Hand-over note: visit to a drainage contractor

The customer surveys storm drains and culverts from 400 mm bore upward. Some stretches are dry and some hold standing water, so today they send two machines or a person. They want one amphibious pipeline inspection crawler, battery-powered, that drives along the invert, floats where the water is deep, steers in both, and sends live pictures back with its own light.

What they need:
- **Volume and price:** about 150 a year. A mid-priced product; cost matters, but it must survive site use.
- **Size:** at most 520 mm long, 260 mm wide with the wheels straight, and 260 mm high.
- **Mass:** at most 4 kg, for one person to lower by hand.
- **Ground clearance:** at least 25 mm on a flat floor.
- **Payload:** 0.3 kg of the customer's instruments on top, also afloat.
- **Speed on land:** at least 0.4 m/s.
- **Endurance:** two hours of driving per charge.
- **Reach:** 100 m, trailing the customer's own tether (6 mm diameter, about 30 g/m, four-pin plug with M12 x 1 coupling).
- **Recovery:** it is hauled back by the tether's strength member with up to 200 N, along the pipe or up to 30 degrees upward or sideways.
- **View:** from 20 degrees below level to straight up, and square to either wall.
- **Protection:** IP67, with or without the tether plugged in; 0 to 40 °C.
- **Safety:** no fast-moving part within reach of a 12 mm test finger.

Processes and suppliers are open.

The designer's answer:

**A boat that has to drive**

Floating sets the body. At the 4 kg limit plus 0.3 kg payload I must displace 4.3 litres, low down, inside 260 mm of width. A sealed box 140 mm wide and 236 mm long, with its floor 31 mm off the ground, gives 14 x 23.6 x 6.2 cm = 2.05 litres up to a waterline at 93 mm. Foam in two side floats adds 0.42 litre, and four foam-filled tyre rings about 0.65. Foam in the nose and tail, and the axles, supply roughly 0.5 more, so some 3.6 kg float at this line. At the full 4.3 kg the last 0.7 litre would cost up to 700 cm³ / 330 cm² = 21 mm of depth, so I have to build lighter than the limit. At 93 mm the water stands 26 mm below the lid seam. The tyres must have closed-cell inserts, or about an eighth of the buoyancy can leak away.

For thrust I compare a water screw with an air propeller. The screw wins on power: for 1.4 N, an ideal 30 mm disc in water needs about 1.4 W and a 76 mm disc in air about 16 W. But the screw drags through silt when the machine drives, winds up rag and weed, and needs a wet motor or a shaft seal. I take two air propellers, 104 mm apart on the stern deck, so that they also steer. Their tips run 21 mm above the water. The price is battery: 6.5 A each at 11.1 V is 144 W, so full thrust lasts some 20 minutes.

On land, skid steering would save the steering gear. With friction the same in all directions, turning asks about half the wheelbase times the grip, and the two sides give half the track. With a 325 mm wheelbase and 192 mm track it would turn only with its wheels spinning. A wheelbase under 192 mm would not leave room for the hull between the axles. So the front wheels steer, by 30 degrees each way.

**One motor, four locked wheels**

Four hub motors would mean four wet motors and their cables. I use one 25 W gear motor inside the dry hull. A 21:23 spur pair and 12:36 bevels follow its 27:1 head: 27 x 23/21 x 3 = 89:1. There is no differential, so a wheel on a stone or high on the pipe wall doesn't stop the others; the tyres scrub in turns.

At 4.3 kg, rolling through silt at 0.15 of the weight takes 6.3 N. A 100 m tether weighs 29 N and at a friction of 0.4 drags with 12 N. Together they ask 18 N x 0.0525 m = 0.95 N m. The motor gives 0.42 x 23/21 x 3 x 0.87 = 1.2 N m.

At the 5 A current limit the axles can see 3 N m, and one wedged wheel can take all of it. The front half-shafts, joint barrels and stub axles are therefore hardened 420 stainless. I estimate under 600 MPa in the joint against a yield above 1,100, still to be tested. Each wheel, spool and pinion shaft runs in two ball bearings.

The hull is welded and will not be accurate, so the gears take no alignment from it. Motor and layshaft share one bent bracket, and telescopic shafts with universal joints lead to the axles.

The steering servo gives 2 N m. A knock on a wheel could strip it, so a spring-loaded V cam sits between servo and rods: 15 N/mm x 8 mm = 120 N. I estimate that it lifts at 1.2 N m, where steering at rest needs about 0.65.

**Looking round without letting water in**

The camera hangs in a fork on a hollow spindle through the lid. Pan is a 0.9 N m servo through 1:1 gears; tilt is a 0.22 N m micro servo inside the head. Even 0.15 kg at 30 mm off the axis asks only 0.044 N m, which leaves the rest for O-ring friction. The 2.5 mm camera cable passes through the left pivot and down the spindle, where it is potted; a free bow below takes the twist.

Floor and sides are 1.21 mm 5052 sheet, which bends and welds well. The bulkheads are thicker round the axles. A moulded hull would need large tools for 150 a year. The lid is milled from 6061, because it holds the pan bearings, tapped ports and a gasket groove. It closes metal to metal, with 4 mm sponge squeezed into a 2.7 mm groove.

The two pinion shafts leave the hull through carriers with two lip seals and grease between them, the pan spindle through an O-ring and a V-ring. Lamp, steering and propeller cables leave through four glands at 92 mm, practically at the waterline.

Nose, floats and stern are folded sheet. Cages, pods and camera case are printed in PA12 powder, which needs no tooling for their ribs and hollows. The rims are the exception: 600 a year, and loaded by the drive, so they are moulded in PA6 with 0.6 degrees of draft. Turned parts come from bar, milled ones from bar or plate. The light bar is a milled housing with six LEDs. Its acrylic window sits in 1.5 mm of elastic sealant, which a 40 K swing strains by about a tenth.

Motors, servos, bearings, seals, tyres, bevel gears, battery, camera and computer are bought.

**Building and opening it**

The hull is welded, its flange faced flat, then coated. Axles go on from outside, with screws driven from inside the empty hull; nose, stern and floats follow. Battery, drive shafts, motor unit and guard come next, then the electronics on a tray that lifts out with its boards. The lid is built complete with its camera, and its leads have 120 mm of slack so that it can stand beside the open hull. The wheels go on last. A 10 kPa test through the lid's port, equal to 1 m of water, finishes it.

**Against the brief**

- **Pipe and size:** met. 471 x 232 x 234 mm at the highest camera position, within 520 x 260 x 260. At full lock it is about 265 mm wide, which still fits a 400 mm pipe.
- **Clearance:** met, 31 mm under the hull against 25.
- **Mass:** to be weighed. I allowed 3.0 kg; adding up the parts gives about 3.45 kg, and the larger battery makes it 3.6 kg, before the thicker plate at the stern.
- **Payload:** to be tested afloat. The lid has room for it but no mounting holes, so it must be strapped on. I estimate a metacentric height of 24 mm empty but only 10 mm with 0.3 kg on the lid. Full thrust also pushes the bow down. If it heels too far, the side floats, which end at 89 mm, must rise above the waterline.
- **Speed:** met, 90 rpm x 0.33 m = 0.49 m/s, over the 0.4 required.
- **Endurance:** missed at full load. 11.1 V x 5.2 Ah = 57.7 Wh, against 28 W x 2 h = 56 Wh, leaves nothing for ageing. With the motor at its full 2.1 A (23 W), the light bar's two strings at 0.6 A each (13 W) and some 6 W for computer, camera and hood lamps, the draw is nearer 42 W and a charge lasts about 1.4 h. Two hours at 42 W take 84 Wh, so the pack needs a third string, and cells of 3.5 Ah instead of 2.6: 11.1 V x 10.5 Ah = 117 Wh leaves over a quarter for ageing. It adds about 0.15 kg, and its room in the hull has to be worked out.
- **Reach:** to be tested on land, missed afloat behind a long dry stretch. The torque suffices, but grip on slime may not: it must reach 18 N / 42 N = 0.43, and at 3.6 kg without payload 17 N / 35 N = 0.49, or the tyres need a softer tread, and afloat there is only 2.8 N to pull the tether. Under water it is nearly weightless, but of dry tether that moves only 2.8 / 0.12 = 23 m. A question to the buyer: does deep water ever lie beyond a longer dry stretch? If so, it needs up to 12 N afloat before release, which takes water screws instead of the air propellers, set above the silt and caged against rag and fingers.
- **Recovery:** to be tested. At 30 degrees upward the towing eye sees 100 N x 74 mm / 290 mm³ = 26 MPa, against a yield of 193. Beside the rear bulkhead's weld I estimate 72 MPa of the 90 left there for a 30-degree side pull. A 200 N lift straight up would use nearly all of the bulkhead's strength, so the manual must forbid it. That won't stop anyone hauling a caught machine up a manhole, and it could fall on someone. The towing eye is therefore sized for this lift: with sides 12 mm high at its rear screw it would see 200 N x 74 mm / 124 mm³ = 119 MPa, about half of the 228 that break the sheet. Its sides rise to 18.6 mm there, which makes it 200 N x 74 mm / 290 mm³ = 51 MPa and leaves the fourfold reserve usual in lifting. The rear bulkhead needs thicker plate, still to be worked out for this lift with the same reserve, at some cost in mass.
- **View:** met, but barely downward. The head turns from 30 degrees down to 90 up, and 90 to each side. Straight ahead the light bar is in the way: with the head 10 degrees down, the bar's front edge lies 42 mm below the lens and 102 mm ahead, so the view is free to 22 degrees below level, where 20 are asked. Aimed 20 degrees down, its axis would graze the bar; at 10 degrees down, the lens must see at least 10 degrees below its axis.
- **Live pictures:** to be tested over 100 m and by its own light alone; the computer has a two-wire Ethernet modem for the tether.
- **Steering:** met on land, with a radius from about 325 mm / tan 30° = 563 mm; afloat to be tested.
- **IP67:** to be tested with the tether plugged in and without, the waterline glands first.
- **Temperature:** to be tested. The charger pauses when the pack is outside 0 to 40 °C.
- **Finger guard:** not shown; the widest radial gap in the cages is 10.8 mm, which stops a 12 mm rod, but the test finger's tip is tapered and the blades turn about 9 mm inside the rear rings. Its reach has to be worked out, and the rings set closer or further aft if it touches.
- **Cost:** not costed; parts and labour have to be priced for 150 a year.

Three weak points stay open. In a jam the drive's 3 N m brings the pinion shafts and the rims' spokes near their yield; harder shafts and thicker spokes, or a lower current limit, have to be worked out. The axles are bolted rigidly, so the tyres are the only springing, and the knocks and drops of site use are still to be tested. And a steered tyre passes the nose with under 2 mm to spare; if real tyres run out further, the cheeks must be cut back.

Not yet in the model that follows, and needed before release:

- the stronger rear bulkhead
- the larger battery
- harder pinion shafts and thicker spokes, or a lower current limit
- water screws, if deep water lies beyond a longer dry stretch

design.py (build123d, millimetres) builds the pieces and their assembly, and ends with product, the parts list, where each made piece names the folder of its shop programs. Its other words: bodies: what moves as one, the first standing still; joins: how the copies of a body hold; joints: a tree, each at 0 in the pose drawn; loops: pins that close a linkage; couples: gears, screws, belts and cables; rolls: how it runs on the floor; cables: drawn only; order: each copy with the way it comes from, and how far; show: about six seconds of the product at work; along: threaded on before the wire is fixed; yearly: how many are made in a year; spec: the ratings, loads, sizes and flows of such a product; drives: what moves each axis; tools: tool points with their payload. Part 1 of 5:

FILE: design.py
"""Amphibious pipe inspection crawler. x: to its left, y: to the stern, z: up; origin on the floor under the front axle."""
import math
from collections import namedtuple
from functools import cache

from build123d import *


X, Y, Z = Vector(1, 0, 0), Vector(0, 1, 0), Vector(0, 0, 1)
SIDES = (1, -1)  # left, right
UPRIGHT = (Align.CENTER, Align.CENTER, Align.MIN)
PITCH = {2: 0.4, 2.5: 0.45, 3: 0.5, 4: 0.7, 5: 0.8}
CLEAR = {2: 2.4, 2.5: 2.9, 3: 3.4, 4: 4.5, 5: 5.5}
CLINCH_HOLE = {2.5: 4.2, 3: 4.2, 4: 5.4}
SLIP = 0.04  # comes off the shaft of a slip or running fit
TIGHT = 0.03  # goes on the bore of a close fit
SNUG = 0.01  # comes off the seat of a bearing that has a shoulder on one side only
BEARING_SLIP = 0.01  # g6: comes off a shaft that slides through a mounted bearing
LEAD = 0.3  # lead-in chamfer
SHEET, HULL_T, FLANGE_T, PLATE = 0.91, 1.21, 1.9, 3.04  # stock gauges of 5052: covers, hull, flange and towing eye, brackets
FLOAT_T, BEND_R = 0.61, 1.5
GASKET_T, GASKET_GAP, BONDED_T = 1, 0.8, 1  # shaft carriers' gasket, free and squeezed; sealing washers
BUSH_D = 5  # hole for a cable bush
STUD_FLANGE, STUD_L, STUD_HOLE = (4.5, 0.8), 10, 5  # weld studs ISO 13918 PT M3

# Running gear
TYRE_D, TYRE_W, TRACK, WHEELBASE = 105, 40, 192, 325
AXLE_Z = TYRE_D / 2
TREAD_REPEATS, TREAD_DEPTH, SIDE_LUG, TYRE_WALL, SIDE_SIPES, LUG_DENT = 14, 2.5, 1.4, 1.8, (40.2, 42.2), 0.8
BEAD_D, BEAD_Z, BEAD_T = 60, 14, 2.5
RING_D, RING_BORE, RING_T, RING_BOLT_R, RING_BOLTS = 66, 44, 3.5, 26.5, 8
RIM_WALL, RIM_WEB, RIM_HUB_D, SPOKES, RIM_DRAFT = 1.5, 3, 18, 6, 0.6
RIM_FLANGE = (RING_D - 1, -BEAD_Z - RIM_WALL)  # diameter, and the inboard face, where the mould parts
SPOKE_RIB_T, SPOKE_RIB_GAP, SPOKE_RIB_H, SPOKE_RIB_TIE, SPOKE_RIB_END = 1.4, 2.3, (4, 3), 20.1, 24  # ribs behind a spoke; heights at hub and lip; radii of their tie and their end
HEX_AF, HEX_PIN_X = 12, 92  # the hobby standard: 12 mm hex, 2 mm pin, M4 nut
SHAFT_D, WHEEL_BEARING_X, AXLE_END = 5, (78, 88), 106
KINGPIN_X, STEER_ARM, STEER_ARM_T, STEER_STOP = 70, (4, -28), 5, 31
KNUCKLE_HALF, KNUCKLE_GAP, KNUCKLE_W, BEARING_FLANGE = 12, 7.5, 17, 0.8
C_HUB_X, C_HUB_W, C_HUB_BOSS, C_HUB_ARM, C_HUB_SCREW_X = (-23, -14, -10, 5), 16, 9, 3.8, -18.7
BALL_D, BALL_TIP, BALL_SLOT, BARREL_L, CUP_D, NECK_R = 10, 4, (2.8, -2.3), 8.6, 13, 1  # universal joint; slot: width, and the centre of its round root
JOINT_PIN_D, JOINT_PIN_HOLE, CUP_BORE = 2.5, 2.6, BALL_D + 0.2  # with play for the hardening
SHAFT_FLAT, HALF_SHAFT_X, HALF_SHAFT_FLAT_X = 2, 0.5, 14.5
CASE_HALF, CASE_R, CASE_NOSE, CASE_BORE, CASE_BOLT = 13, 17.5, 27, 31, 13.5
TUBE_D, TUBE_FLANGE, TUBE_END_D, DIFF_BEARING_X = 13, 3, 12, 9
SPIGOT_POCKET = (19.6, 26.4)  # the ring that lightens a tube's spigot: inside and outside
TUBE_BORE, TUBE_NECK, TUBE_END_BORE, TUBE_BORE_END, TORQUE_BORE, PINION_BORE = 10, 9, 5.6, 43, 10.5, 11.6
LIP_SEAL, TUBE_SEAL_X = (10, 4), 15.3  # seal 5 x 10 x 4
SPIGOT_RING, SPIGOT_GROOVE = (29, 1), (29.4, 10.4, 11.9)  # O-ring; its groove's diameter, from and to
FACE_RING, FACE_GROOVE = (15, 1.5), (19, 1.15)  # O-ring; its groove's outside and depth
CASE_PLUG_Y = 9
PINION_BEARING_Y, PINION_PIN_Y, SHAFT_START, PILOT_D, PILOT_L = 21, 18, 15.3, 13, 2
CARRIER_D, CARRIER_FLANGE, CARRIER_L, CARRIER_BODY, CARRIER_BOLT = 32, 4, 19, 17, 8.5
GREASE_Z, GREASE_BORE, CARRIER_LAND = -7.5, 8, 18
BEVEL_M, RING_TEETH, PINION_TEETH = 0.8, 36, 12
SPUR_M, MOTOR_TEETH, WHEEL_TEETH, PAN_TEETH, BACKLASH = 1, 21, 23, 24, 0.1

# Steering
SERVO_X, SERVO_W, SERVO_H, SERVO_TAB = (-10, 30), 20, 37, (-10, -7.5)  # standard servo, from its output
SERVO_HOLES = [(x, y) for x in (-14, 34) for y in (-5, 5)]
SPLINE, MICRO_SPLINE, COLLAR, SPLINE_BORE = (5.9, 25, 4), (4.8, 21, 3.5), 0.5, 5.2  # diameter, teeth, length: 25T and 21T servo splines
STEER_Y, STEER_Z, STEER_MOUNT_Y = -8.5, 93, (15.5, 23)
SAVER_D, SAVER_FACE, SAVER_CAM, SAVER_HUB_TOP = 16, 11, 6, 10.7
SAVER_POST_D, SAVER_FOOT, SAVER_SEAT_D, SAVER_GUIDE = 8, 4.8, 22, (14, 11)
SAVER_ARM, SAVER_BALL_X = 45, 6
SAVER_SPRING, SAVER_SPRING_L = (2.3, 21, 2.5, 26.5), 18.5  # wire, outside, coils, free length; fitted length: 15 N/mm, 120 N
SAVER_L = SAVER_FACE + STEER_ARM_T + SAVER_SPRING_L
LINK_BALL_D, LINK_BALL_RISE, LINK_BALL_TOP = 5.8, 3.5, 2.6
SKID_W, SKID_Y, SKID_Z, SKID_WALL = 44, -40, (35.5, 39.5, 42, 56), 2.5
SKID_SLEEVE, SKID_BOSS_D = (2.7, 4.5), 8

# Hull
HULL_W, HULL_Y, HULL_R, LID_Z = 140, (62, 298), 5, 138
HULL_L, HULL_MID = HULL_Y[1] - HULL_Y[0], sum(HULL_Y) / 2
KEEL_Z, BULKHEAD_W, BULKHEAD_T = 31, 112, 1.8
AXLE_PAD_T, AXLE_PAD_R, AXLE_PAD_FILLET = 3.42, 30, 0.8  # round its axle a bulkhead keeps the whole gauge of its plate
FLOOR_Z, SEAM_Z, FLANGE_W = KEEL_Z + HULL_T, 119, 8
WALL_TOP = SEAM_Z - FLANGE_T
LID_T, LID_WALL, LID_COUNTERBORE, LID_CHAMFER = 1.5, 1.5, (8, 4.5), 0.6
LID_FOOT, LID_CORNER_R, LID_PAD_R, LID_BOSS_R = (6.2, 3.7), 5.5, 8.5, 5.5  # foot: width and height, its inner corners, and round a screw; round a counterbore
LID_GROOVE, LID_GASKET_T, LID_GASKET_PLAY = (1.2, 5.2, 2.7), 4, 0.2  # groove: from and to, in from the lid's edge, and depth
LID_SCREWS = [(s * (HULL_W / 2 - FLANGE_W), y) for y in (HULL_Y[0] + FLANGE_W, HULL_Y[1] - 14) for s in SIDES]  # the rear pair ahead of the pods
CLIP_SCREWS = [(38, 85), (-38, 85), (0, 247)]
BUTTONS, TEST_PORT, CAP_D, CAP_H, PAD_T = [(54, 141), (54, 166)], (-54, 166), 19, 6, 6
PORT_Z, CHARGE_Y, TETHER_Y, PORT_WALL = 129, 96, 185, LID_FOOT[0]
COVER_SCREWS, GLAND_AT = [(47, 108.5), (44, 70)], (43, 92)  # x and z on both bulkheads
NOSE_Y, NOSE_Z, NOSE_W = -47, (56, 116), (98, 140)
NOSE_ARCH, NOSE_FLANGE_Z, NOSE_TAB, FOAM_T = (-30, 46, 30), 103, (22, 10), 12  # arch: front, rear, height along the cheek
NOSE_TUCK = 3  # the cheeks lean in behind the front plate by so much, and clear the tyres at full lock
FLOAT_X, FLOAT_Y, FLOAT_Z, FLOAT_FLANGE_Z = 99, (77, 263), (44, 89), 106
FLOAT_FOAM = (FLOAT_Y[1] - FLOAT_Y[0] - 5, FLOAT_Z[1] - FLOAT_Z[0] - 4, 28)
FLOAT_MID, FLOAT_SCREW_Z = sum(FLOAT_Y) / 2, 97
FLOAT_SCREW_Y = [FLOAT_MID + k * 80 for k in (-1, 0, 1)]
STERN_W, STERN_END, STERN_Z = 136, 354, (78, 130)
TAIL_Y, TAIL_Z, TAIL_SCREW_Y, TAIL_SCREW_Z = (332, 400), (80, 99), (338, 347), 88
TOW_W, TOW_SIDE, TOW_Y, TOW_EYE, DECK_EAR = 20, (8.8, 20), TAIL_Y[1] + 9, 8, 18  # side: its height at the ends and at the rear screw, where rounding takes 20 down to 18.6
TOW_SCREW_Y, TOW_WASHER = (STEER_MOUNT_Y[0], -14), (3.2, 9, 1)  # on the rear axle case
TETHER_D, TETHER_CLIP_X, TETHER_CLIPS = 6, -8, [(330, STERN_Z[1]), (385, TAIL_Z[1])]  # y and z of the clips that lead it to the eye
TAIL_FOAM, TAIL_FOAM_X, CHEEK_FOAM_L = (49, 65, 18), 36.5, 50

# Drive line
BRACKET_GAP, BRACKET_X, BRACKET_EAR = 30, (-19, -10, 36), 9  # between its walls; the base's end, the motor wall's two ends; half the other wall
MOTOR_X, MOTOR_Y = SPUR_M * (MOTOR_TEETH + WHEEL_TEETH) / 2, HULL_MID + BRACKET_GAP / 2 + PLATE
MOTOR_D, MOTOR_L, MOTOR_BOSS_D, MOTOR_BOLT_R, MOTOR_SHAFT_D = 28, 85, 14, 11, 6
GEAR_Y, GEAR_W, GEAR_HUB_D, GEAR_L, GEAR_SCREW_Z, GEAR_FLOAT = MOTOR_Y - 7, 5, 14, 12.5, 9, 0.2
MOTOR_STUDS = [(x, HULL_MID - 7) for x in (-13, 24)]
LAYSHAFT_HALF, DRIVE_SHAFT_D, SHAFT_SEAT, SHAFT_STUB = 27.5, 10.5, 8, 8.8
SHAFT_SQUARE, SHAFT_SQUARE_PLAY = 5, 0.2  # the square way in a drive shaft's tube; the play comes off its bar
SHAFT_END_Y = HULL_Y[0] + AXLE_PAD_T + GASKET_GAP + CARRIER_L + SHAFT_STUB
PINION_SHAFT_ENDS = (SHAFT_END_Y, WHEELBASE - 2 * HULL_MID + SHAFT_END_Y)  # from the front and the rear axle
DRIVE_SHAFT_L = HULL_MID - SHAFT_END_Y - LAYSHAFT_HALF + 2 * SHAFT_SEAT

# Inside the hull
BATTERY, BATTERY_AT, BATTERY_PAD, STRAP_W = (38, 70, 56), (-35, 124), (3, 2), 18  # the pack stands on edge; pad: free and squeezed
STRAP_EAR, STRAP_WING = 14, (35, 44, 8)  # an ear's length; a wing: from and to, down the leg, and its length
STRAP_STUDS = [(BATTERY_AT[0], BATTERY_AT[1] + s * (BATTERY[1] / 2 + 10)) for s in (-1, 1)]
GUARD_T, GUARD_HALF, GUARD_Y, GUARD_HEM = 1, 10, (80, 161, 177.5, 194.5), 44  # y: its start, where it leaves the floor, the cowl's start and end; z of its raised edge
GUARD_COWL, GUARD_FOOT = 14, (10, 2)  # the cowl's inside, from the layshaft; a foot's width and thickness
GUARD_STUDS = [(16.5, y) for y in (92, 152)]
TRAY_W, TRAY_Y, TRAY_RISE, STANDOFF_L = 116, (178, 286), 50, 8
TRAY_Z = FLOOR_Z + STUD_FLANGE[1] + TRAY_RISE
TRAY_STUDS = [(s * 50, y) for y in (170, 278) for s in SIDES]
BOARD, BOARD_Y, BOARD_T = (112, 66), 213, 1.6
BOARD_HOLES = [(s * (BOARD[0] / 2 - 5), e * (BOARD[1] / 2 - 5)) for e in (-1, 1) for s in SIDES]
BOARD_Z = TRAY_Z + STANDOFF_L
COMPUTER_Y, COMPUTER_HOLES = 266, [(s * 29, e * 11.5) for e in (-1, 1) for s in SIDES]  # Raspberry Pi Zero: 58 x 23
ESC_AT, ESC, ESC_SOCKET_H, PROBE_AT = (GLAND_AT[0], 261), (13, 25, 6), 5, (30, 110)
PLUGS = {"battery": (-38, -24), "charge": (-21, -25), "steering": (-10.5, -25), "pan": (0, -25), "camera": (15, -25), "lamp": (29.5, -25), "leak": (39, -25), "power button": (51, -17), "stop button": (51, -9),
         "computer": (51, 5), "left propeller": (38, 26), "right propeller": (-38, 26), "left signal": (50, 18), "right signal": (-50, 18), "motor": (27, 26), "encoder": (14.5, 26), "thermistor": (-51, -11)}  # on the board

# Light bar
LAMP_W, LAMP_Y, LAMP_Z, LAMP_WALL, LAMP_R = 161, (-24, 13), (126.5, 151), 1.5, 2
LAMP_H, LAMP_MID = LAMP_Z[1] - LAMP_Z[0], sum(LAMP_Z) / 2
LAMP_POCKET, LAMP_POCKET_R, LAMP_RECESS, LAMP_CHAMFER, WINDOW_T = 31, 3.4, 7, 5, 2
LAMP_END_T, LAMP_END_SEAMS, SEAM = (1, 3), (-12, 4), (0.6, 0.4)  # end caps: edge and ridge; y of their seams; a seam's width and depth
LAMP_SLOTS, LAMP_SLOT_X, LAMP_SLOT_W, LAMP_SLOT_DEPTH = (-7.2, 1), (15, 78), 7, 4.5
LED_X = [s * (17 + 25 * k) for s in SIDES for k in range(3)]
CUP_MOUTH, CUP_THROAT, CUP_WALL, CUP_PLATE_T, DIVIDER_W = 19, 9, 0.6, 0.38, 10
LAMP_BOARD, LAMP_BOARD_SCREW_X = (154, 20), 54.5
FOOT_W, FOOT_Y, FOOT_SCREW, LAMP_CABLE_Y = 32, (-3, 13), (11, 10), 1
LAMP_PLATE, LAMP_BUSH_L, WINDOW_SEAL, REFLECTOR_PLAY = (56, (-9, 19)), 14.5, 1.5, 0.3

# Camera
PAN_Y, TILT_Z, TILT_POSE = 106, 198, 45
FORK_W, FORK_D, FORK_Z, ARM_X, ARM_W, FORK_CABLE_Z = 87, 20, (144.5, 150, 166), 35, 16, 153
ARM_SCREWS = [(s * 4, 161) for s in SIDES]  # y and z
FORK_POCKET = ((10, 36), 15, 4)  # from and to, width, depth
SPINDLE_D, SPINDLE_BORE, PAN_BOSS, PAN_PILLAR, PAN_GEAR_W = 8, 4, (20, 12), 35, 6
PAN_PILOT_D, PAN_BUSH, PAN_SPREAD = 10, (12, 5, 16, 1), 0.15  # bush: outside, length, its flange; the gears stand so much wider than their pitch
CAMERA_CABLE_D, CAMERA_BEND, SPINDLE_POT_Z, SPINDLE_MOUTH = 2.5, 7.5, 148.5, (6, 2)  # the potting's top; the bell mouth's diameter and depth
PAN_CLIP = (29.5, 167.5)
PAN_SEAT_D, PAN_LEAD = 12 - SNUG, 0.4  # for two bearings MF128; the O-ring's lead-in at its lower mouth
PAN_SERVO_Y = PAN_Y + SPUR_M * PAN_TEETH + PAN_SPREAD
PAN_PILLARS = [(s * 20, y) for y in (115, 168) for s in SIDES]
PAN_PLATE_Z = LID_Z - LID_T - PAN_PILLAR
PAN_SERVO_Z = PAN_PLATE_Z - SERVO_TAB[0]
PAN_GEAR_Z = PAN_SERVO_Z + COLLAR
PAN_SCREW_Z = PAN_GEAR_Z + PAN_GEAR_W + 4
HEAD_W, HEAD_Y, HEAD_H, HEAD_WALL, HEAD_SEAM, HEAD_RIB_X = 65, (-32, 37), 29, 2, -25, 24.5
HEAD_CORNER_R = 4.5  # the four upright edges
HEAD_GASKET_T, HEAD_GAP, HEAD_INSERT_L, HEAD_LIP, HEAD_RIB_END = 2, 1.3, 6, (1.6, 6), 9
HEAD_BOARD, HEAD_BOARD_Y, HEAD_BOARD_HOLES = (34, 18), 28, [(-14, s * 5.5) for s in SIDES]
HEAD_PLUGS = {"cable": (12, 0), "camera": (-4.5, -5), "tilt servo": (4, -5), "left lamp": (4, 5), "right lamp": (-4, 5)}  # on that board
HOOD_W, HOOD_Y, HOOD_Z, HOOD_LED, HOOD_LED_AT = 56, (-22, 3), 27.5, (22, 8, 8), (13.5, 24)
HEAD_SCREW_X, BEZEL_D, BEZEL_BORE, BEZEL_SEAT, GLASS = 28, 26, 18.5, (23, 3), (21, 1.5)
PIVOT_D, PIVOT_SEAT, PIVOT_FLATS, PIVOT_RING_X = 8, 10, 8.2, 30
PIVOT_BUSH, COIL_R = (10, 10), 9  # outside and length; the coil of cable in the head
MICRO_X, MICRO_BODY, MICRO_W, MICRO_TAB, MICRO_HOLES = -20.3, (-6, 16.8), 12.2, (-10.5, -8.5), (-8.5, 19.3)
SENSOR_Y, SENSOR_HOLES = -16.5, [(s * 7.5, e * 7.5) for e in (-1, 1) for s in SIDES]

# Air propellers; lengths from the front of the cage
FAN_X, FAN_Y, FAN_Z = 52, 356, 152
CAGE_R, CAGE_DEPTH, CAGE_HUB_D, CAGE_BAR, GRILLE_END = 50, 27, 31, 1.5, 38
CAGE_RINGS, GRILLE_RINGS, CAGE_RIBS, GRILLE_RIBS = [(27, 1.3), (38, 3.5), (45, 9.5), (47.8, 17.5)], (18, 29, 40), 8, 12
CAGE_FLOOR, CAGE_SPIGOT, POD_SCREW_Y = 2.5, (27, 8), -4.5
CAGE_RIB_DEPTHS, GRILLE_RIB_DEPTHS, GRILLE_HUB, CAGE_LUG = (10, 7.5, 5.5, 4.4, 3.8, 3.4), (4, 4, 4, 4, 3), (18, 1.4), (9, 1.8, 3.5)  # lug: width, height, length
CAGE_VENT, CAGE_LEAD_SLOT = (7, 12), (5, 9.5)  # air slots: width and top; the leads' slot: width and inner radius
FAN_MOTOR_D, FAN_BOLT_R, PROP_Y, PROP_HUB, PROP_R, PROP_PITCH, BLADES = 20, 6, 19.5, (12, 7), 38, 76, 3
POD_ROWS = [(-68, 15, -4, 10, 5), (-56, 17, -6, 14, 5), (-40, 18.5, -10, 18, 4.5), (-24, 19, -14, 19, 3.6), (-10, 18, -16, 18, 2.6), (0, 16, -16, 16, 2)]  # y, half width, bottom, top, fullness
KEEL_ROWS = [(STERN_Z[1] - FAN_Z, -43, -5, 9), (-14, -53, -5, 11), (-3, -62, -6, 12.5)]  # z, front, rear, half width
KEEL_ROOM = [(-19, -44.5, -18, 8), (-14, -51, -18, 9.3), (-4, -58, -18, 10.7)]  # the hollow in it
POD_WALL, POD_LENS, POD_FOOT_Y, POD_CABLE_Y = 1.5, (25, 9.5, 2), (-35, -13), -24
POD_SEAM_Z, POD_SEAM, POD_CHIN_RIB = -3, (0.8, 0.6), (1.6, 1.2, -9)  # seam: width and height; rib: width, height, lower end
POD_VENT_Y, POD_VENT, POD_PANEL_TOP = (-53, -49, -45), (14, 1.4), 13  # dummy vents on its back: width and length; how high its upright side seam runs

Drilled = namedtuple("Drilled", "at along d depth kind blind pitch", defaults=("drill", False, None))  # kind: drill, ream or tap
Turned = namedtuple("Turned", "outside inside grooves", defaults=((), ()))  # outlines of (diameter, z); grooves (diameter, from, to)


def steps(start, *parts, lead=LEAD, inside=False):
    """The outline of a stepped shaft or bore from (diameter, end) pairs, with a lead-in at both ends and on every large step."""
    out, way, z = [], 1 if inside else -1, start
    for k, (d, end) in enumerate(parts):
        before, after = (end - z > 3 * lead and (not 0 <= j < len(parts) or way * (parts[j][0] - d) >= 1.9) for j in (k - 1, k + 1))
        out += [(d + 2 * way * lead, z), (d, z + lead)] if before else [(d, z)]
        out += [(d, end - lead), (d + 2 * way * lead, end)] if after else [(d, end)]
        z = end
    return out


def square(half):
    return [(s * half, e * half) for e in (-1, 1) for s in SIDES]


def polar(radius, count, first=0):
    return [(radius * math.cos(a), radius * math.sin(a)) for a in (math.radians(first + 360 * k / count) for k in range(count))]


def facing(at, way, x_dir=None):
    """The place at a point whose Z points along way."""
    return Plane(at, x_dir=x_dir, z_dir=way).location


CAGE_BOLTS = polar(CAGE_R - 2.4, 4, 45)

# ---------------------------------------------------------------- turned pieces
THREAD_X = TRACK / 2 - 0.6
AXLE_RELIEF = (3, THREAD_X, THREAD_X + 1.5)
TUBE_ROOT = [(CASE_BORE - SLIP - 1, DIFF_BEARING_X), (CASE_BORE - SLIP, DIFF_BEARING_X + 0.5), (CASE_BORE - SLIP, CASE_HALF), (48, CASE_HALF), (48, CASE_HALF + TUBE_FLANGE),
             (TUBE_D + 2, CASE_HALF + TUBE_FLANGE), (TUBE_D, CASE_HALF + 12)]
TUBE_SEAT = ((16 - SNUG, DIFF_BEARING_X + 5), (12.5, DIFF_BEARING_X + 6), (LIP_SEAL[0], TUBE_SEAL_X + LIP_SEAL[1]))  # bearing 688 and lip seal
FRONT_TUBE = Turned(TUBE_ROOT + steps(CASE_HALF + 12, (TUBE_D, KINGPIN_X + C_HUB_X[0]), (TUBE_END_D - SLIP, KINGPIN_X + C_HUB_X[2]))[2:],
                    steps(DIFF_BEARING_X, *TUBE_SEAT, (TUBE_NECK, TUBE_BORE_END), inside=True)[:-2] + [(TUBE_NECK, TUBE_BORE_END)]
                    + [(TUBE_END_BORE, TUBE_BORE_END + 0.3 * (TUBE_NECK - TUBE_END_BORE))] + steps(TUBE_BORE_END, (TUBE_END_BORE, KINGPIN_X + C_HUB_X[2]), inside=True)[-2:], [SPIGOT_GROOVE])
TUBE_NECK_END = TUBE_SEAT[2][1] + 2
REAR_TUBE = Turned(TUBE_ROOT + steps(CASE_HALF + 12, (TUBE_D, WHEEL_BEARING_X[1] - 0.3))[2:],
                   steps(DIFF_BEARING_X, *TUBE_SEAT, (TUBE_NECK, TUBE_NECK_END), (TUBE_BORE, WHEEL_BEARING_X[0]), (11 + TIGHT, WHEEL_BEARING_X[1] - 0.3), inside=True), [SPIGOT_GROOVE])  # two bearings 685
TORQUE_L = HULL_Y[0] - CASE_NOSE
TORQUE_TUBE = Turned(steps(-PILOT_L, (PILOT_D - SLIP, 0), (CARRIER_D, TORQUE_L)), steps(-PILOT_L, (TORQUE_BORE, TORQUE_L - PILOT_L - 0.5), (PILOT_D, TORQUE_L), inside=True), [(14, 3.5, TORQUE_L - 4.5)])
CARRIER_NOSE = GASKET_GAP + AXLE_PAD_T + PILOT_L - 0.15
CARRIER_SEALS = (5.5 - CARRIER_L, CARRIER_NOSE - LIP_SEAL[1] - LEAD)
CARRIER = Turned(steps(-CARRIER_L, (CARRIER_BODY, -CARRIER_FLANGE), (CARRIER_D, 0), (CARRIER_LAND, GASKET_GAP), (PILOT_D - SLIP, CARRIER_NOSE)),
                 steps(-CARRIER_L, (11 - SNUG, 5 - CARRIER_L), (LIP_SEAL[0], CARRIER_SEALS[0] + LIP_SEAL[1]), (GREASE_BORE, CARRIER_SEALS[1]), (LIP_SEAL[0], CARRIER_NOSE), inside=True))  # bearing 685
FRONT_SHAFT, REAR_SHAFT = (Turned(steps(SHAFT_START, (SHAFT_D, PINION_BEARING_Y + 4), (SHAFT_D - BEARING_SLIP, end), lead=0.5)) for end in PINION_SHAFT_ENDS)
LAYSHAFT = Turned(steps(-LAYSHAFT_HALF, (SHAFT_D - BEARING_SLIP, LAYSHAFT_HALF), lead=0.5))
CLIP_X = WHEEL_BEARING_X[0] - 1
REAR_HALF_SHAFT = Turned(steps(HALF_SHAFT_X, (SHAFT_D, THREAD_X), (4, AXLE_END), lead=0.5), (), [(4, CLIP_X - 0.1, CLIP_X + 0.7), AXLE_RELIEF])  # groove for DIN 6799 4
BALL_ROOT = math.sqrt(BALL_D**2 - SHAFT_D**2) / 2
STUB = Turned(steps(KINGPIN_X - 3.5, (CUP_D, WHEEL_BEARING_X[0] - 0.5), (6.6, WHEEL_BEARING_X[0]), (SHAFT_D, THREAD_X), (4, AXLE_END), lead=0.2)[:-2] + [(4, AXLE_END - 0.5), (3, AXLE_END)],
              [(CUP_BORE + 1.2, KINGPIN_X - 3.5), (CUP_BORE, KINGPIN_X - 2.9), (CUP_BORE, KINGPIN_X + 5.3)], [AXLE_RELIEF])
BARREL = Turned(steps(-BARREL_L / 2, (SHAFT_D - SLIP, BARREL_L / 2)))
HEX_X = WHEEL_BEARING_X[1] + 0.1
WHEEL_HEX = Turned([(6.6, HEX_X), (6.6, HEX_X + 0.5), (12, HEX_X + 0.5), (14, HEX_X + 1.1), (14, TRACK / 2 - 0.6), (12, TRACK / 2)], steps(HEX_X, (SHAFT_D + TIGHT, TRACK / 2), lead=0.2, inside=True))


def gear_blank(teeth, width, bore, hub, tail=()):
    """A spur gear's blank: teeth from z = 0, a hub beyond them and a tail before them, each from (diameter, how far it reaches) pairs."""
    rim = [(SPUR_M * (teeth + 2), z) for z in (0, width)]
    back = [(d, -z) for d, z in reversed([(tail[0][0], 0), *steps(0, *tail)[2:]])] if tail else []
    outside = [*back, *rim, (hub[0][0], width), *steps(width, *hub)[2:]]
    return Turned(outside, steps(outside[0][1], (bore, outside[-1][1]), inside=True))


PAN_HUB_L = LID_Z - PAN_BOSS[1] - BEARING_FLANGE - PAN_GEAR_Z
PAN_BUSH_Z = PAN_PLATE_Z - PLATE - PAN_BUSH[3]
DRIVE_GEAR_ENDS = [BRACKET_GAP / 2 - BEARING_FLANGE - GEAR_FLOAT / 2 + s * (GEAR_Y - HULL_MID) for s in SIDES]  # it fills the room between the layshaft's bearings
DRIVE_GEAR = gear_blank(WHEEL_TEETH, GEAR_W, SHAFT_D + TIGHT, [(GEAR_HUB_D, GEAR_L), (8, DRIVE_GEAR_ENDS[0] - 0.5), (6.6, DRIVE_GEAR_ENDS[0])], [(8, DRIVE_GEAR_ENDS[1] - 0.5), (6.6, DRIVE_GEAR_ENDS[1])])
MOTOR_GEAR = gear_blank(MOTOR_TEETH, GEAR_W, MOTOR_SHAFT_D + TIGHT, [(GEAR_HUB_D, GEAR_L)])
PAN_GEAR = gear_blank(PAN_TEETH, PAN_GEAR_W, SPINDLE_D + TIGHT, [(16, PAN_HUB_L - 0.5), (9.4, PAN_HUB_L)], [(PAN_PILOT_D - SLIP, PAN_GEAR_Z - PAN_BUSH_Z)])
SERVO_GEAR = Turned([(SPUR_M * (PAN_TEETH + 2), z) for z in (0, PAN_GEAR_W)], [(SPLINE_BORE, z) for z in (0, PAN_GEAR_W)])
SAVER_HUB = Turned([(SAVER_D, z) for z in (COLLAR, SAVER_HUB_TOP)], [(SPLINE_BORE, COLLAR), (SPLINE_BORE, SAVER_FOOT), (SAVER_POST_D, SAVER_FOOT), (SAVER_POST_D, SAVER_HUB_TOP)])
SAVER_SCREW_Z = SAVER_L - 1
SAVER_POST = Turned(steps(SAVER_FOOT, (SAVER_POST_D - SLIP, SAVER_L), (SAVER_SEAT_D, SAVER_L + 1.5), lead=0.2), [(CLEAR[3], SAVER_FOOT), (CLEAR[3], SAVER_SCREW_Z), (6, SAVER_SCREW_Z), (6, SAVER_L + 1.5)])
SEAL_Z = (LID_Z + BEARING_FLANGE + 0.5, FORK_Z[0] - 2.5)
SPINDLE_TOP = FORK_Z[1] + 2.5
SPINDLE = Turned(steps(PAN_GEAR_Z, (SPINDLE_D, LID_Z + BEARING_FLANGE), (9.4, SEAL_Z[0]), (11, SEAL_Z[1]), (15, FORK_Z[0]), (SPINDLE_D, SPINDLE_TOP), lead=0.5),
                 [*steps(PAN_GEAR_Z, (SPINDLE_BORE, SPINDLE_TOP), inside=True)[:2], (SPINDLE_BORE, SPINDLE_TOP - SPINDLE_MOUTH[1]), (SPINDLE_MOUTH[0], SPINDLE_TOP)])
PIVOT_GROOVE = (6.4, PIVOT_RING_X - 0.75, PIVOT_RING_X + 0.75)  # O-ring 6 x 1
TILT_SHAFT_X = (COLLAR - MICRO_X, ARM_X + PLATE + 1.5)
TILT_SHAFT = Turned(steps(TILT_SHAFT_X[0], (PIVOT_D - SLIP, ARM_X), (PIVOT_SEAT - 0.2, ARM_X + PLATE), (12, TILT_SHAFT_X[1])),
                    [(4.2, TILT_SHAFT_X[0]), (4.2, TILT_SHAFT_X[0] + 5), (CLEAR[2.5], TILT_SHAFT_X[0] + 5), (CLEAR[2.5], TILT_SHAFT_X[1])], [PIVOT_GROOVE])
CABLE_PIVOT = Turned(steps(HEAD_RIB_X, (PIVOT_D - SLIP, ARM_X), (PIVOT_SEAT - SLIP, ARM_X + PLATE), (12, ARM_X + PLATE + 2.5)),
                     steps(HEAD_RIB_X, (SPINDLE_BORE, ARM_X + PLATE + 2.5), lead=0.5, inside=True), [PIVOT_GROOVE])
BEZEL = Turned([*steps(-BEZEL_SEAT[1], (BEZEL_SEAT[0] - 0.2, 0), (BEZEL_D, 2), lead=0.2)[:3], (BEZEL_D, 0), (BEZEL_D, 1.2), (BEZEL_D - 1.6, 2)],
               [(GLASS[0] + 0.2, -BEZEL_SEAT[1]), (GLASS[0] + 0.2, GLASS[1] - BEZEL_SEAT[1]), (BEZEL_BORE, GLASS[1] - BEZEL_SEAT[1]), (BEZEL_BORE, 1), (BEZEL_BORE + 2, 2)])
TETHER_THREAD, CHARGE_THREAD, PORT_THREAD = (12, 1, 13, 20), (8, 1, 7, 12), (12, 0.75)  # M12 and M8 couplings: diameter, pitch; from and to, off the lid's side
LARGE_RING, SMALL_RING = (12, 1.5), (8, 1)  # O-rings of the tether cap, the buttons and the test plug, and of the charge socket and its cap
LARGE_RECESS, SMALL_RECESS = (15.8, 1.15), (10.6, 0.75)  # their seats: diameter and depth
TETHER_RING, TETHER_RECESS, GLAND_RING, GLAND_RECESS = (12, 1), (14.6, 0.75), (8, 1.5), (11.8, 1.15)  # under the tether socket's flange and a gland's hexagon


def cap_inside(coupling, recess):
    """A cap's seat for its O-ring, its thread."""
    (d, pitch, mouth, end), (seat, deep) = coupling, recess
    return [(seat, mouth), (seat, mouth + deep), (d, mouth + deep), (d, end + 1), (d - pitch, end + 1), (d - pitch, end + 3.5)]


TETHER_CAP = Turned(steps(13, (21, 26), (23, 31), lead=0.6), cap_inside(TETHER_THREAD, LARGE_RECESS), [(19.6, z, z + 1.1) for z in (17, 20.5)])
TETHER_DISH = [(16, 28), (16, 30), (18, 31)]
CHARGE_CAP = Turned([(12.4, 7), (13, 7.3), (13, 17.2), (11.4, 18)], cap_inside(CHARGE_THREAD, SMALL_RECESS), [(12, 10, 11.1)])
PLUG_L, PLUG_RELIEF, PLUG_KEY = 8, (10.4, -2.7, -1.2), (5, 4)  # key: across flats and depth
VENT_D, VENT_INSERT = 2.5, (4.9, 3)  # the hull breathes through the plug
PLUG_FLOOR = CAP_H - PLUG_KEY[1] - 0.5 - VENT_INSERT[1]
TEST_PLUG = Turned([(11, -PLUG_L), (12, 0.5 - PLUG_L), (12, 0), (CAP_D, 0), (CAP_D, CAP_H - 2), (CAP_D - 2, CAP_H - 0.6), (CAP_D - 6, CAP_H)],
                   [(VENT_D, -PLUG_L), (VENT_D, PLUG_FLOOR), (PLUG_KEY[0] - 0.2, PLUG_FLOOR), (PLUG_KEY[0] - 0.2, CAP_H)], [PLUG_RELIEF])

# ---------------------------------------------------------------- drilled holes
TUBE_HOLES = [Drilled((x, y, CASE_HALF + TUBE_FLANGE), -Z, CLEAR[2.5], TUBE_FLANGE) for x, y in square(CASE_BOLT)]
C_HUB_TAP = [Drilled((0, TUBE_END_D / 2, KINGPIN_X + C_HUB_SCREW_X), -Y, 3, TUBE_END_D, "tap")]
CASE_HOLES = [*(Drilled((s * CASE_HALF, y, z), -s * X, 2.5, 6.5, "tap", True) for s in SIDES for y, z in square(CASE_BOLT)),
              *(Drilled((x, CASE_NOSE, z), -Y, 3, 8, "tap", True) for x, z in square(CARRIER_BOLT)),
              *(Drilled((0, y, CASE_R), -Z, 3, 5.9, "tap", True) for y in (*STEER_MOUNT_Y, TOW_SCREW_Y[1])), Drilled((0, CASE_PLUG_Y, -CASE_R), Z, 3, 6.5, "tap")]
TORQUE_HOLES = [Drilled((x, y, TORQUE_L), -Z, CLEAR[3], TORQUE_L) for x, y in square(CARRIER_BOLT)]
CARRIER_HOLES = [*(Drilled((x, y, 0), -Z, CLEAR[3], CARRIER_FLANGE) for x, y in square(CARRIER_BOLT)), Drilled((0, CARRIER_BODY / 2, GREASE_Z), -Y, 3, CARRIER_BODY, "tap")]
PINION_PIN_HOLE = [Drilled((0, SHAFT_D / 2, PINION_PIN_Y), -Y, 2, SHAFT_D, "ream")]
HEX_PIN_HOLE = [Drilled((0, SHAFT_D / 2, HEX_PIN_X), -Y, 2, SHAFT_D)]
HEX_HOLES = [Drilled((0, HEX_AF / 2, HEX_PIN_X), -Y, 2.1, HEX_AF)]
STUB_HOLES = [*HEX_PIN_HOLE, Drilled((CUP_D / 2, 0, KINGPIN_X), -X, JOINT_PIN_HOLE, CUP_D)]
BALL_HOLES = [Drilled((BALL_D / 2, 0, KINGPIN_X + BALL_SLOT[1]), -X, BALL_SLOT[0], BALL_D), Drilled((0, BALL_D / 2, KINGPIN_X), -Y, SHAFT_D, BALL_D)]
BARREL_HOLES = [Drilled((SHAFT_D / 2, 0, 0), -X, JOINT_PIN_HOLE, SHAFT_D)]
C_HUB_TOP = KNUCKLE_HALF + 0.1 + C_HUB_ARM
C_HUB_HOLES = [Drilled((C_HUB_X[0], 0, 0), X, TUBE_END_D, C_HUB_X[2] - C_HUB_X[0], "ream"), Drilled((0, 0, C_HUB_TOP), -Z, 4, 2 * C_HUB_TOP, "ream"),
               Drilled((C_HUB_SCREW_X, 0, C_HUB_BOSS), -Z, CLEAR[3], 2 * C_HUB_BOSS)]
KNUCKLE_X = (WHEEL_BEARING_X[0] + BEARING_FLANGE - KINGPIN_X, WHEEL_BEARING_X[1] - BEARING_FLANGE - KINGPIN_X)
KNUCKLE_HOLES = [Drilled((KNUCKLE_X[1], 0, 0), -X, 11 - SNUG, KNUCKLE_X[1] - KNUCKLE_X[0], "ream"), Drilled((*STEER_ARM, STEER_ARM_T / 2), -Z, 2.5, STEER_ARM_T, "tap"),
                 *(Drilled((0, 0, s * KNUCKLE_HALF), -s * Z, 3, KNUCKLE_HALF - KNUCKLE_GAP, "tap") for s in SIDES)]
GEAR_HOLES = [Drilled((0, GEAR_HUB_D / 2, GEAR_SCREW_Z), -Y, 3, GEAR_HUB_D / 2 - 1.5, "tap")]
PAN_GEAR_HOLES = [Drilled((0, 8, PAN_SCREW_Z - PAN_GEAR_Z), -Y, 3, 5, "tap")]
MOTOR_PLATE_HOLES = [*(Drilled((0, y, AXLE_Z), -Y, 11 - SNUG, PLATE, "ream") for y in (MOTOR_Y, HULL_MID - BRACKET_GAP / 2)), Drilled((MOTOR_X, MOTOR_Y, AXLE_Z), -Y, MOTOR_BOSS_D + TIGHT, PLATE, "ream"),
                     *(Drilled((MOTOR_X + x, MOTOR_Y, AXLE_Z + z), -Y, CLEAR[3], PLATE) for x, z in polar(MOTOR_BOLT_R, 4, 45))]
STEER_PLATE_Y = STEER_Y - SERVO_TAB[0]
STEER_PLATE_HOLES = [Drilled((x, STEER_PLATE_Y, STEER_Z + z), Y, 3, PLATE, "tap") for x, z in SERVO_HOLES]
PAN_PLATE_HOLES = [*(Drilled((x, PAN_SERVO_Y + y, 0), -Z, 3, PLATE, "tap") for y, x in SERVO_HOLES), Drilled((0, PAN_Y, 0), -Z, PAN_BUSH[0] - TIGHT, PLATE, "ream")]
BULKHEAD_HOLES = [Drilled((0, AXLE_Z, AXLE_PAD_T), -Z, PILOT_D, AXLE_PAD_T, "ream")]
TOW_HOLES = [Drilled((0, TOW_Y, FLANGE_T), -Z, TOW_EYE, FLANGE_T)]
ARM_HOLES = [Drilled((*at, PLATE), -Z, 3, PLATE, "tap") for at in ARM_SCREWS]
CABLE_ARM_HOLES = [*ARM_HOLES, Drilled((0, TILT_Z, PLATE), -Z, PIVOT_SEAT, PLATE, "ream")]
FORK_SET_Z, FORK_EAR_T = sum(FORK_Z[:2]) / 2, FORK_W / 2 - ARM_X - PLATE
FORK_HOLES = [Drilled((0, 0, FORK_Z[1]), -Z, SPINDLE_D + TIGHT, FORK_Z[1] - FORK_Z[0], "ream"), Drilled((0, FORK_D / 2, FORK_SET_Z), -Y, 3, FORK_D / 2 - 3, "tap"),
              *(Drilled((s * FORK_W / 2, *at), -s * X, CLEAR[3], FORK_EAR_T) for s in SIDES for at in ARM_SCREWS), Drilled((FORK_W / 2, 0, FORK_CABLE_Z), -X, SPINDLE_BORE, FORK_EAR_T)]
HEAD_HOLES = [Drilled((ARM_X, 0, 0), -X, PIVOT_BUSH[0] + TIGHT, 2 * ARM_X, "ream")]
LID_HOLES = [*(Drilled((x, y, LID_Z), -Z, CLEAR[4], LID_Z - SEAM_Z) for x, y in LID_SCREWS), *(Drilled((x, y, LID_Z), -Z, CLEAR[3], LID_T) for x, y in CLIP_SCREWS + PAN_PILLARS),
             Drilled((0, PAN_Y, LID_Z), -Z, PAN_SEAT_D, PAN_BOSS[1], "ream"), *(Drilled((x, y, LID_Z), -Z, PORT_THREAD[0], PAD_T, "tap", False, PORT_THREAD[1]) for x, y in [*BUTTONS, TEST_PORT]),
             *(Drilled((HULL_W / 2, y, PORT_Z), -X, d, PORT_WALL + 2.5, "tap", False, 1) for y, d in ((CHARGE_Y, 8), (TETHER_Y, 12)))]
LAMP_FLOOR = LAMP_Y[0] + LAMP_POCKET
LAMP_HOLES = [*(Drilled((s * FOOT_SCREW[0], FOOT_SCREW[1], LAMP_Z[0]), Z, 3, 9.5, "tap", True) for s in SIDES), Drilled((0, LAMP_CABLE_Y, LAMP_Z[0]), Z, BUSH_D, LAMP_WALL),
              *(Drilled((s * LAMP_BOARD_SCREW_X, LAMP_FLOOR, LAMP_MID + 6.5), Y, 2, 3.2, "tap", True) for s in SIDES)]
FOOT_HOLES = [*(Drilled((s * FOOT_SCREW[0], FOOT_SCREW[1], LAMP_Z[0]), -Z, CLEAR[3], LAMP_Z[0] - NOSE_Z[1]) for s in SIDES), Drilled((0, LAMP_CABLE_Y, LAMP_Z[0]), -Z, BUSH_D, LAMP_Z[0] - NOSE_Z[1])]


# ---------------------------------------------------------------- features; each works on the part being built
def spin(points, mode=Mode.ADD):
    """Revolves a closed outline of (diameter, z) about Z."""
    with BuildSketch(Plane.XZ) as half:
        Polygon(*[(d / 2, z) for d, z in points], align=None)
    revolve(half.sketch, Axis.Z, mode=mode)


def core(outline, mode=Mode.ADD):
    """Revolves all that lies between an outline and the axis."""
    spin([(0, outline[0][1]), *outline, (0, outline[-1][1])], mode)


def ring(outside, inside, z0, z1, mode=Mode.ADD):
    spin([(inside, z0), (outside, z0), (outside, z1), (inside, z1)], mode)


def turn(piece):
    core(piece.outside)
    if piece.inside:
        core(piece.inside, Mode.SUBTRACT)
    for d, z0, z1 in piece.grooves:
        ring(100, d, z0, z1, Mode.SUBTRACT)


def rod(d, at, along, length, mode=Mode.ADD):
    with Locations(facing(at, along)):
        Cylinder(d / 2, length, align=UPRIGHT, mode=mode)


def block(xs, ys, zs, mode=Mode.ADD):
    with Locations((min(xs), min(ys), min(zs))):
        Box(*(abs(b - a) for a, b in (xs, ys, zs)), align=Align.MIN, mode=mode)


def drill(holes):
    """Threads stand at their major diameter; under a blind one the tapping drill goes three pitches further."""
    cuts = [(hole.d, hole.depth, hole) for hole in holes] + [(hole.d - PITCH[hole.d], hole.depth + 3 * PITCH[hole.d], hole) for hole in holes if hole.blind]
    if cuts:
        add([Solid.make_cylinder(d / 2, depth, Plane(hole.at, z_dir=hole.along)) for d, depth, hole in cuts], mode=Mode.SUBTRACT)


def outline(points, radius=0):
    """A polygon; a third number rounds that corner."""
    turning = sum(a[0] * b[1] - a[1] * b[0] for a, b in zip(points, [*points[1:], points[0]]))
    with BuildSketch() as shape:
        Polygon(*[p[:2] for p in points[::1 if turning > 0 else -1]], align=None)
        for p in points:
            if r := (p[2] if len(p) > 2 else radius):
                fillet(shape.vertices().sort_by_distance((*p[:2], 0))[0], r)
    return shape.sketch


def oblong(xs, ys, radius=0):
    return outline([(xs[0], ys[0]), (xs[1], ys[0]), (xs[1], ys[1]), (xs[0], ys[1])], radius)


def both(half):
    return (-half, half)


def slab(plane, sketch, thickness, mode=Mode.ADD):
    extrude(plane * sketch, thickness, dir=plane.z_dir, mode=mode)


def level(z):
    return Plane.XY.offset(z)


def across(y):
    """The upright plane at y: its sketch is (x, z), and it grows forward."""
    return Plane.XZ.offset(-y)


def fold(plane, a, b, angle, thickness, radius):
    """Bends a sheet along its edge a to b, toward the plane's Z if the angle is positive. Gives the flange's plane: origin at a, X along the edge, Y outward."""
    start, end = plane.from_local_coords((*a, 0)), plane.from_local_coords((*b, 0))
    edge = Plane(start, x_dir=end - start, z_dir=plane.z_dir)
    hinge = Axis(start + plane.z_dir * (thickness + radius if angle > 0 else -radius), edge.x_dir * math.copysign(1, angle))
    section = Plane(start, x_dir=edge.x_dir, z_dir=-edge.y_dir) * oblong((0, (end - start).length), (0, thickness))
    revolve(section, hinge, abs(angle))
    swing = lambda v: v.rotate(Axis((0, 0, 0), hinge.direction), abs(angle))
    return Plane(hinge.position + swing(start - hinge.position), x_dir=edge.x_dir, z_dir=swing(plane.z_dir))


def pierce(d, points, along, depth):
    drill([Drilled(at, along, d, depth) for at in points])


def spline_points(spline, play=0):
    d, teeth, _ = spline
    return [p for tip, root in zip(polar((d + play) / 2, teeth), polar((d + play) / 2 - 0.3, teeth, 180 / teeth)) for p in (tip, root)]


def flank(module, teeth, pressure):
    """(radius, half angle) up one flank of an involute tooth."""
    pitch, pressure = module * teeth / 2, math.radians(pressure)
    base, root, tip = pitch * math.cos(pressure), pitch - 1.25 * module, pitch + module
    unrolled = lambda r: math.tan(a := math.acos(min(base / r, 1))) - a
    foot = max(base, root)
    radii = [root] * (foot > root) + [foot + (tip - foot) * k / 4 for k in range(5)]
    return [(r, (math.pi * module - BACKLASH) / 4 / pitch + unrolled(pitch) - unrolled(r)) for r in radii]


def cut_teeth(teeth, width):
    """Involute spur teeth, 20 degrees, with a tooth on +X."""
    side, tip = flank(SPUR_M, teeth, 20), SPUR_M * (teeth / 2 + 1)
    upper = [(r * math.cos(math.pi / teeth - a), r * math.sin(math.pi / teeth - a)) for r, a in side]
    lower = [(x, -y) for x, y in upper]
    with BuildSketch() as gap:
        with BuildLine():
            Spline(*upper)
            Polyline(upper[-1], (tip + 1, upper[-1][1]), (tip + 1, lower[-1][1]), lower[-1])
            Spline(*lower)
            Line(lower[0], upper[0])
        make_face()
    with BuildSketch() as gaps:
        with PolarLocations(0, teeth, 180 / teeth):
            add(gap.sketch)
    slab(Plane.XY, gaps.sketch, width, Mode.SUBTRACT)

def bevel_teeth(teeth, mate, face, back, first=0):
    """A straight bevel gear, 25 degrees, about Z: its apex at the origin, its back at z = back, a tooth at the angle first."""
    cone, reach = math.atan2(teeth, mate), BEVEL_M * math.hypot(teeth, mate) / 2
    side, toe = flank(BEVEL_M, teeth / math.cos(cone), 25), 1 - face / reach
    side = [(side[0][0] - 0.3, side[0][1]), *side[:-4], side[-3], side[-1]]
    heel = Plane((0, 0, reach / math.cos(cone)), x_dir=(math.cos(cone), 0, -math.sin(cone)), z_dir=(math.sin(cone), 0, math.cos(cone)))
    tooth = [heel.from_local_coords((r * math.cos(a), s * r * math.sin(a), 0)) for s in SIDES for r, a in side[::s]]
    root = heel.from_local_coords((side[1][0], 0, 0))
    with BuildPart(mode=Mode.PRIVATE) as one:
        loft([Face(Wire.make_polygon([p * k for p in tooth])) for k in (toe + 0.01, 0.99)], ruled=True)
    spin([(0, root.Z * toe), (2 * root.X * toe, root.Z * toe), (2 * root.X, root.Z), (2 * root.X, back), (0, back)])
    with PolarLocations(0, teeth, first):
        add(one.part)


# ---------------------------------------------------------------- hull and covers
def screw_pads(radius):
    """A pad round each lid screw, which runs out into the hull's corner."""
    with BuildSketch(mode=Mode.PRIVATE) as pads:
        with Locations(*[(x + math.copysign(FLANGE_W, x), y + math.copysign(FLANGE_W, y - HULL_MID)) for x, y in LID_SCREWS]):
            RectangleRounded(2 * (FLANGE_W + radius), 2 * (FLANGE_W + radius), radius)
    return pads.sketch


def flange_outline():
    """The frame that the lid seals on."""
    with BuildSketch() as opening:
        add(oblong(both(HULL_W / 2 - FLANGE_W), (HULL_Y[0] + FLANGE_W, HULL_Y[1] - FLANGE_W)))
        add(screw_pads(LID_PAD_R + 0.5), mode=Mode.SUBTRACT)
        fillet([v for v in opening.vertices() if abs(v.X) > HULL_W / 2 - FLANGE_W - 0.01 or abs(v.Y - HULL_MID) > HULL_L / 2 - FLANGE_W - 0.01], 3)
    with BuildSketch() as frame:
        add(oblong(both(HULL_W / 2), HULL_Y, HULL_R))
        add(opening.sketch, mode=Mode.SUBTRACT)
    return frame.sketch


def make_chassis_plate():
    """The hull's floor; it has no hole, as its studs are welded on."""
    with BuildPart() as plate:
        slab(Plane.XY, oblong(both(HULL_W / 2), HULL_Y, HULL_R), HULL_T)
    return plate.part


def make_hull_side_left():
    with BuildPart() as side:
        wall, ys, zs = Plane.YZ.offset(HULL_W / 2 - HULL_T), (HULL_Y[0] + HULL_R, HULL_Y[1] - HULL_R), (FLOOR_Z, WALL_TOP)
        slab(wall, oblong(ys, zs), HULL_T)
        for a, b in (((ys[0], zs[0]), (ys[0], zs[1])), ((ys[1], zs[1]), (ys[1], zs[0]))):
            corner = fold(wall, a, b, -90, HULL_T, HULL_R - HULL_T)
            slab(corner, oblong((0, zs[1] - zs[0]), (0, (HULL_W - BULKHEAD_W) / 2 - HULL_R)), HULL_T)
        pierce(CLINCH_HOLE[3], [(HULL_W / 2, y, FLOAT_SCREW_Z) for y in FLOAT_SCREW_Y], -X, HULL_T)
    return side.part


def make_hull_side_right():
    left = make_hull_side_left()
    with BuildPart() as side:
        mirror(left, Plane.YZ)
    return side.part


def make_bulkhead():
    """Front and rear wall; it carries an axle, a cover and two glands. The pad on its inner face spreads the bending from axle and towing eye, and runs down into the floor's weld."""
    with BuildPart() as wall:
        with BuildSketch():
            with BuildLine():
                arch = CenterArc((0, AXLE_Z), AXLE_PAD_R, 0, 180)
                Polyline(arch @ 1, (-AXLE_PAD_R, FLOOR_Z), (AXLE_PAD_R, FLOOR_Z), arch @ 0)
            make_face()
        extrude(amount=AXLE_PAD_T, dir=Z)
        slab(Plane.XY, oblong(both(BULKHEAD_W / 2), (FLOOR_Z, WALL_TOP)), BULKHEAD_T)
        inner_face = wall.faces().filter_by(Axis.Z).sort_by(Axis.Z)[1]
        fillet([e for e in inner_face.edges() if abs(e.center().X) < AXLE_PAD_R + 0.01 and e.center().Y < WALL_TOP - 0.01], AXLE_PAD_FILLET)
        pierce(CLEAR[3], [(x, AXLE_Z + z) for x, z in square(CARRIER_BOLT)] + [(s * x, z) for x, z in COVER_SCREWS for s in SIDES], Z, AXLE_PAD_T)
        pierce(8.2, [(s * GLAND_AT[0], GLAND_AT[1]) for s in SIDES], Z, BULKHEAD_T)
        drill(BULKHEAD_HOLES)
    return wall.part


def make_hull_flange(thickness=FLANGE_T):
    """It is welded on thicker, and then faced flat within 0.05."""
    with BuildPart() as flange:
        slab(Plane.XY, flange_outline(), thickness)
        pierce(CLINCH_HOLE[4], LID_SCREWS, Z, thickness)
    return flange.part


def lid_plan(inset, *islands):
    """What lies so far inside the lid's edge and keeps inboard of its screws, less any islands."""
    beyond = LID_FOOT[0] - inset
    with BuildSketch() as plan:
        add(oblong(both(HULL_W / 2 - inset), (HULL_Y[0] + inset, HULL_Y[1] - inset)))
        for island in (screw_pads(LID_PAD_R - beyond), *islands):
            add(island, mode=Mode.SUBTRACT)
        offset(amount=-LID_CORNER_R - beyond)
        offset(amount=LID_CORNER_R + beyond)
    return plan.sketch


def lid_groove(play=0):
    outer, inner = lid_plan(LID_GROOVE[0] + play), lid_plan(LID_GROOVE[1] - play)
    with BuildSketch() as groove:
        add(outer)
        add(inner, mode=Mode.SUBTRACT)
    return groove.sketch


def make_lid_gasket():
    """Closed-cell sponge, glued into the lid's groove, and squeezed from 4 to 2.7 when the lid stands on the flange. At its free thickness it reaches 0.65 into each of them."""
    strip = lid_groove(LID_GASKET_PLAY)
    with BuildPart() as gasket:
        slab(Plane.XY, strip, LID_GASKET_T)
    return gasket.part


def make_lid():
    """Its broad foot holds the gasket between two lips and closes on the flange, metal to metal; above the foot the wall is undercut."""
    side, reach, foot = HULL_W / 2, CAP_D / 2 - 0.5, SEAM_Z + LID_FOOT[1]
    ports = [oblong((side - PORT_WALL, side), (y - d / 2 - 2, y + d / 2 + 2)) for y, d in ((CHARGE_Y, CHARGE_THREAD[0]), (TETHER_Y, TETHER_THREAD[0]))]
    pads = [outline([(s * side, min(ys) - reach), (s * (BUTTONS[0][0] - reach), min(ys) - reach, 8), (s * (BUTTONS[0][0] - reach), max(ys) + reach, 8), (s * side, max(ys) + reach)])
            for s, ys in ((1, [y for _, y in BUTTONS]), (-1, [TEST_PORT[1]]))]  # tapped for buttons and plug
    groove, mouth, lower, upper = lid_groove(), lid_plan(LID_FOOT[0]), lid_plan(LID_WALL, *ports), lid_plan(LID_WALL, *ports, *pads, screw_pads(LID_BOSS_R))
    with BuildPart() as lid:
        slab(level(SEAM_Z), oblong(both(side), HULL_Y, HULL_R), LID_Z - SEAM_Z)
        chamfer(lid.edges().group_by(Axis.Z)[-1], LID_CHAMFER)
        chamfer(lid.edges().group_by(Axis.Z)[0], LEAD)
        slab(level(SEAM_Z), groove, LID_GROOVE[2], Mode.SUBTRACT)
        slab(level(SEAM_Z), mouth, LID_FOOT[1], Mode.SUBTRACT)
        slab(level(foot), lower, LID_Z - PAD_T - foot, Mode.SUBTRACT)
        slab(level(LID_Z - PAD_T), upper, PAD_T - LID_T, Mode.SUBTRACT)
        rod(PAN_BOSS[0], (0, PAN_Y, LID_Z), -Z, PAN_BOSS[1])
        pierce(LID_COUNTERBORE[0], [(*at, LID_Z) for at in LID_SCREWS], -Z, LID_COUNTERBORE[1])
        pierce(LARGE_RECESS[0], [(*at, LID_Z) for at in (*BUTTONS, TEST_PORT)], -Z, LARGE_RECESS[1])
        drill(LID_HOLES)
        chamfer(lid.edges().filter_by(GeomType.CIRCLE).sort_by_distance((0, PAN_Y, LID_Z - PAN_BOSS[1]))[0], PAN_LEAD)
    return lid.part


def make_nose():
    """Top, front plate, two sloping cheeks with wheel arches, and a flange and two tabs against the bulkhead."""
    outer, high, lean = BEND_R + SHEET, NOSE_Z[1] - NOSE_Z[0], (NOSE_W[1] - NOSE_W[0]) / 2
    angle = 90 + math.degrees(math.atan2(lean + NOSE_TUCK, high))
    setback = outer * math.tan(math.radians(angle / 2))
    half, ys, cheek = NOSE_W[1] / 2 - setback, (NOSE_Y + outer, HULL_Y[0] - outer), math.hypot(lean + NOSE_TUCK, high) - setback
    with BuildPart() as nose:
        top = level(NOSE_Z[1] - SHEET)
        slab(top, oblong(both(half), ys), SHEET)
        front = fold(top, (half, ys[0]), (-half, ys[0]), -90, SHEET, BEND_R)
        wide = NOSE_W[1] / 2 - lean * (outer + 0.5) / high
        slab(front, outline([(0, 0), (2 * half, 0), (half + wide, 0.5), (half + NOSE_W[0] / 2, high - outer, 2), (half - NOSE_W[0] / 2, high - outer, 2), (half - wide, 0.5)]), SHEET)
        for s in SIDES:
            first, last = ys[::-s]
            side = fold(top, (s * half, first), (s * half, last), -angle, SHEET, BEND_R)
            arch, tab, rear = cheek - NOSE_ARCH[2], (cheek - NOSE_TAB[0], cheek), (ys[1] - ys[0]) * (s < 0)
            edge = [(ys[0], 0), (NOSE_Y + SHEET + 0.2, 1), (NOSE_Y + SHEET + 0.2, cheek), (NOSE_ARCH[0] + 8, cheek, 2), (NOSE_ARCH[0], arch, 8), (NOSE_ARCH[1], arch, 8),
                    (NOSE_ARCH[1], cheek, 2), (ys[1], cheek), (ys[1], tab[0] - 2), (HULL_Y[0] - 0.2, tab[0] - 2), (HULL_Y[0] - 0.2, 1), (ys[1], 0)]
            slab(side, outline([(abs(y - first) if ys[0] <= y <= ys[1] else s * (first - y), *rest) for y, *rest in edge]), SHEET)
            slab(fold(side, (rear, tab[::s][0]), (rear, tab[::s][1]), -90, SHEET, BEND_R), outline([(0, 0), (NOSE_TAB[0], 0), (*NOSE_TAB, 3), (0, NOSE_TAB[1], 3)]), SHEET)
        flange = fold(top, (-BULKHEAD_W / 2, ys[1]), (BULKHEAD_W / 2, ys[1]), -90, SHEET, BEND_R)
        drop = NOSE_Z[1] - outer - NOSE_FLANGE_Z
        slab(flange, outline([(0, 0), (BULKHEAD_W, 0), (BULKHEAD_W, drop, 2), (0, drop, 2)]), SHEET)
        pierce(CLINCH_HOLE[3], [(s * x, HULL_Y[0], z) for x, z in COVER_SCREWS for s in SIDES], -Y, SHEET)
        pierce(CLEAR[3], [(s * FOOT_SCREW[0], FOOT_SCREW[1], NOSE_Z[1]) for s in SIDES], -Z, SHEET)
        pierce(BUSH_D, [(0, LAMP_CABLE_Y, NOSE_Z[1])], -Z, SHEET)
    return nose.part


def cheek_x(z):
    return NOSE_W[1] / 2 - ((NOSE_W[1] - NOSE_W[0]) / 2 + NOSE_TUCK) * (NOSE_Z[1] - z) / (NOSE_Z[1] - NOSE_Z[0])
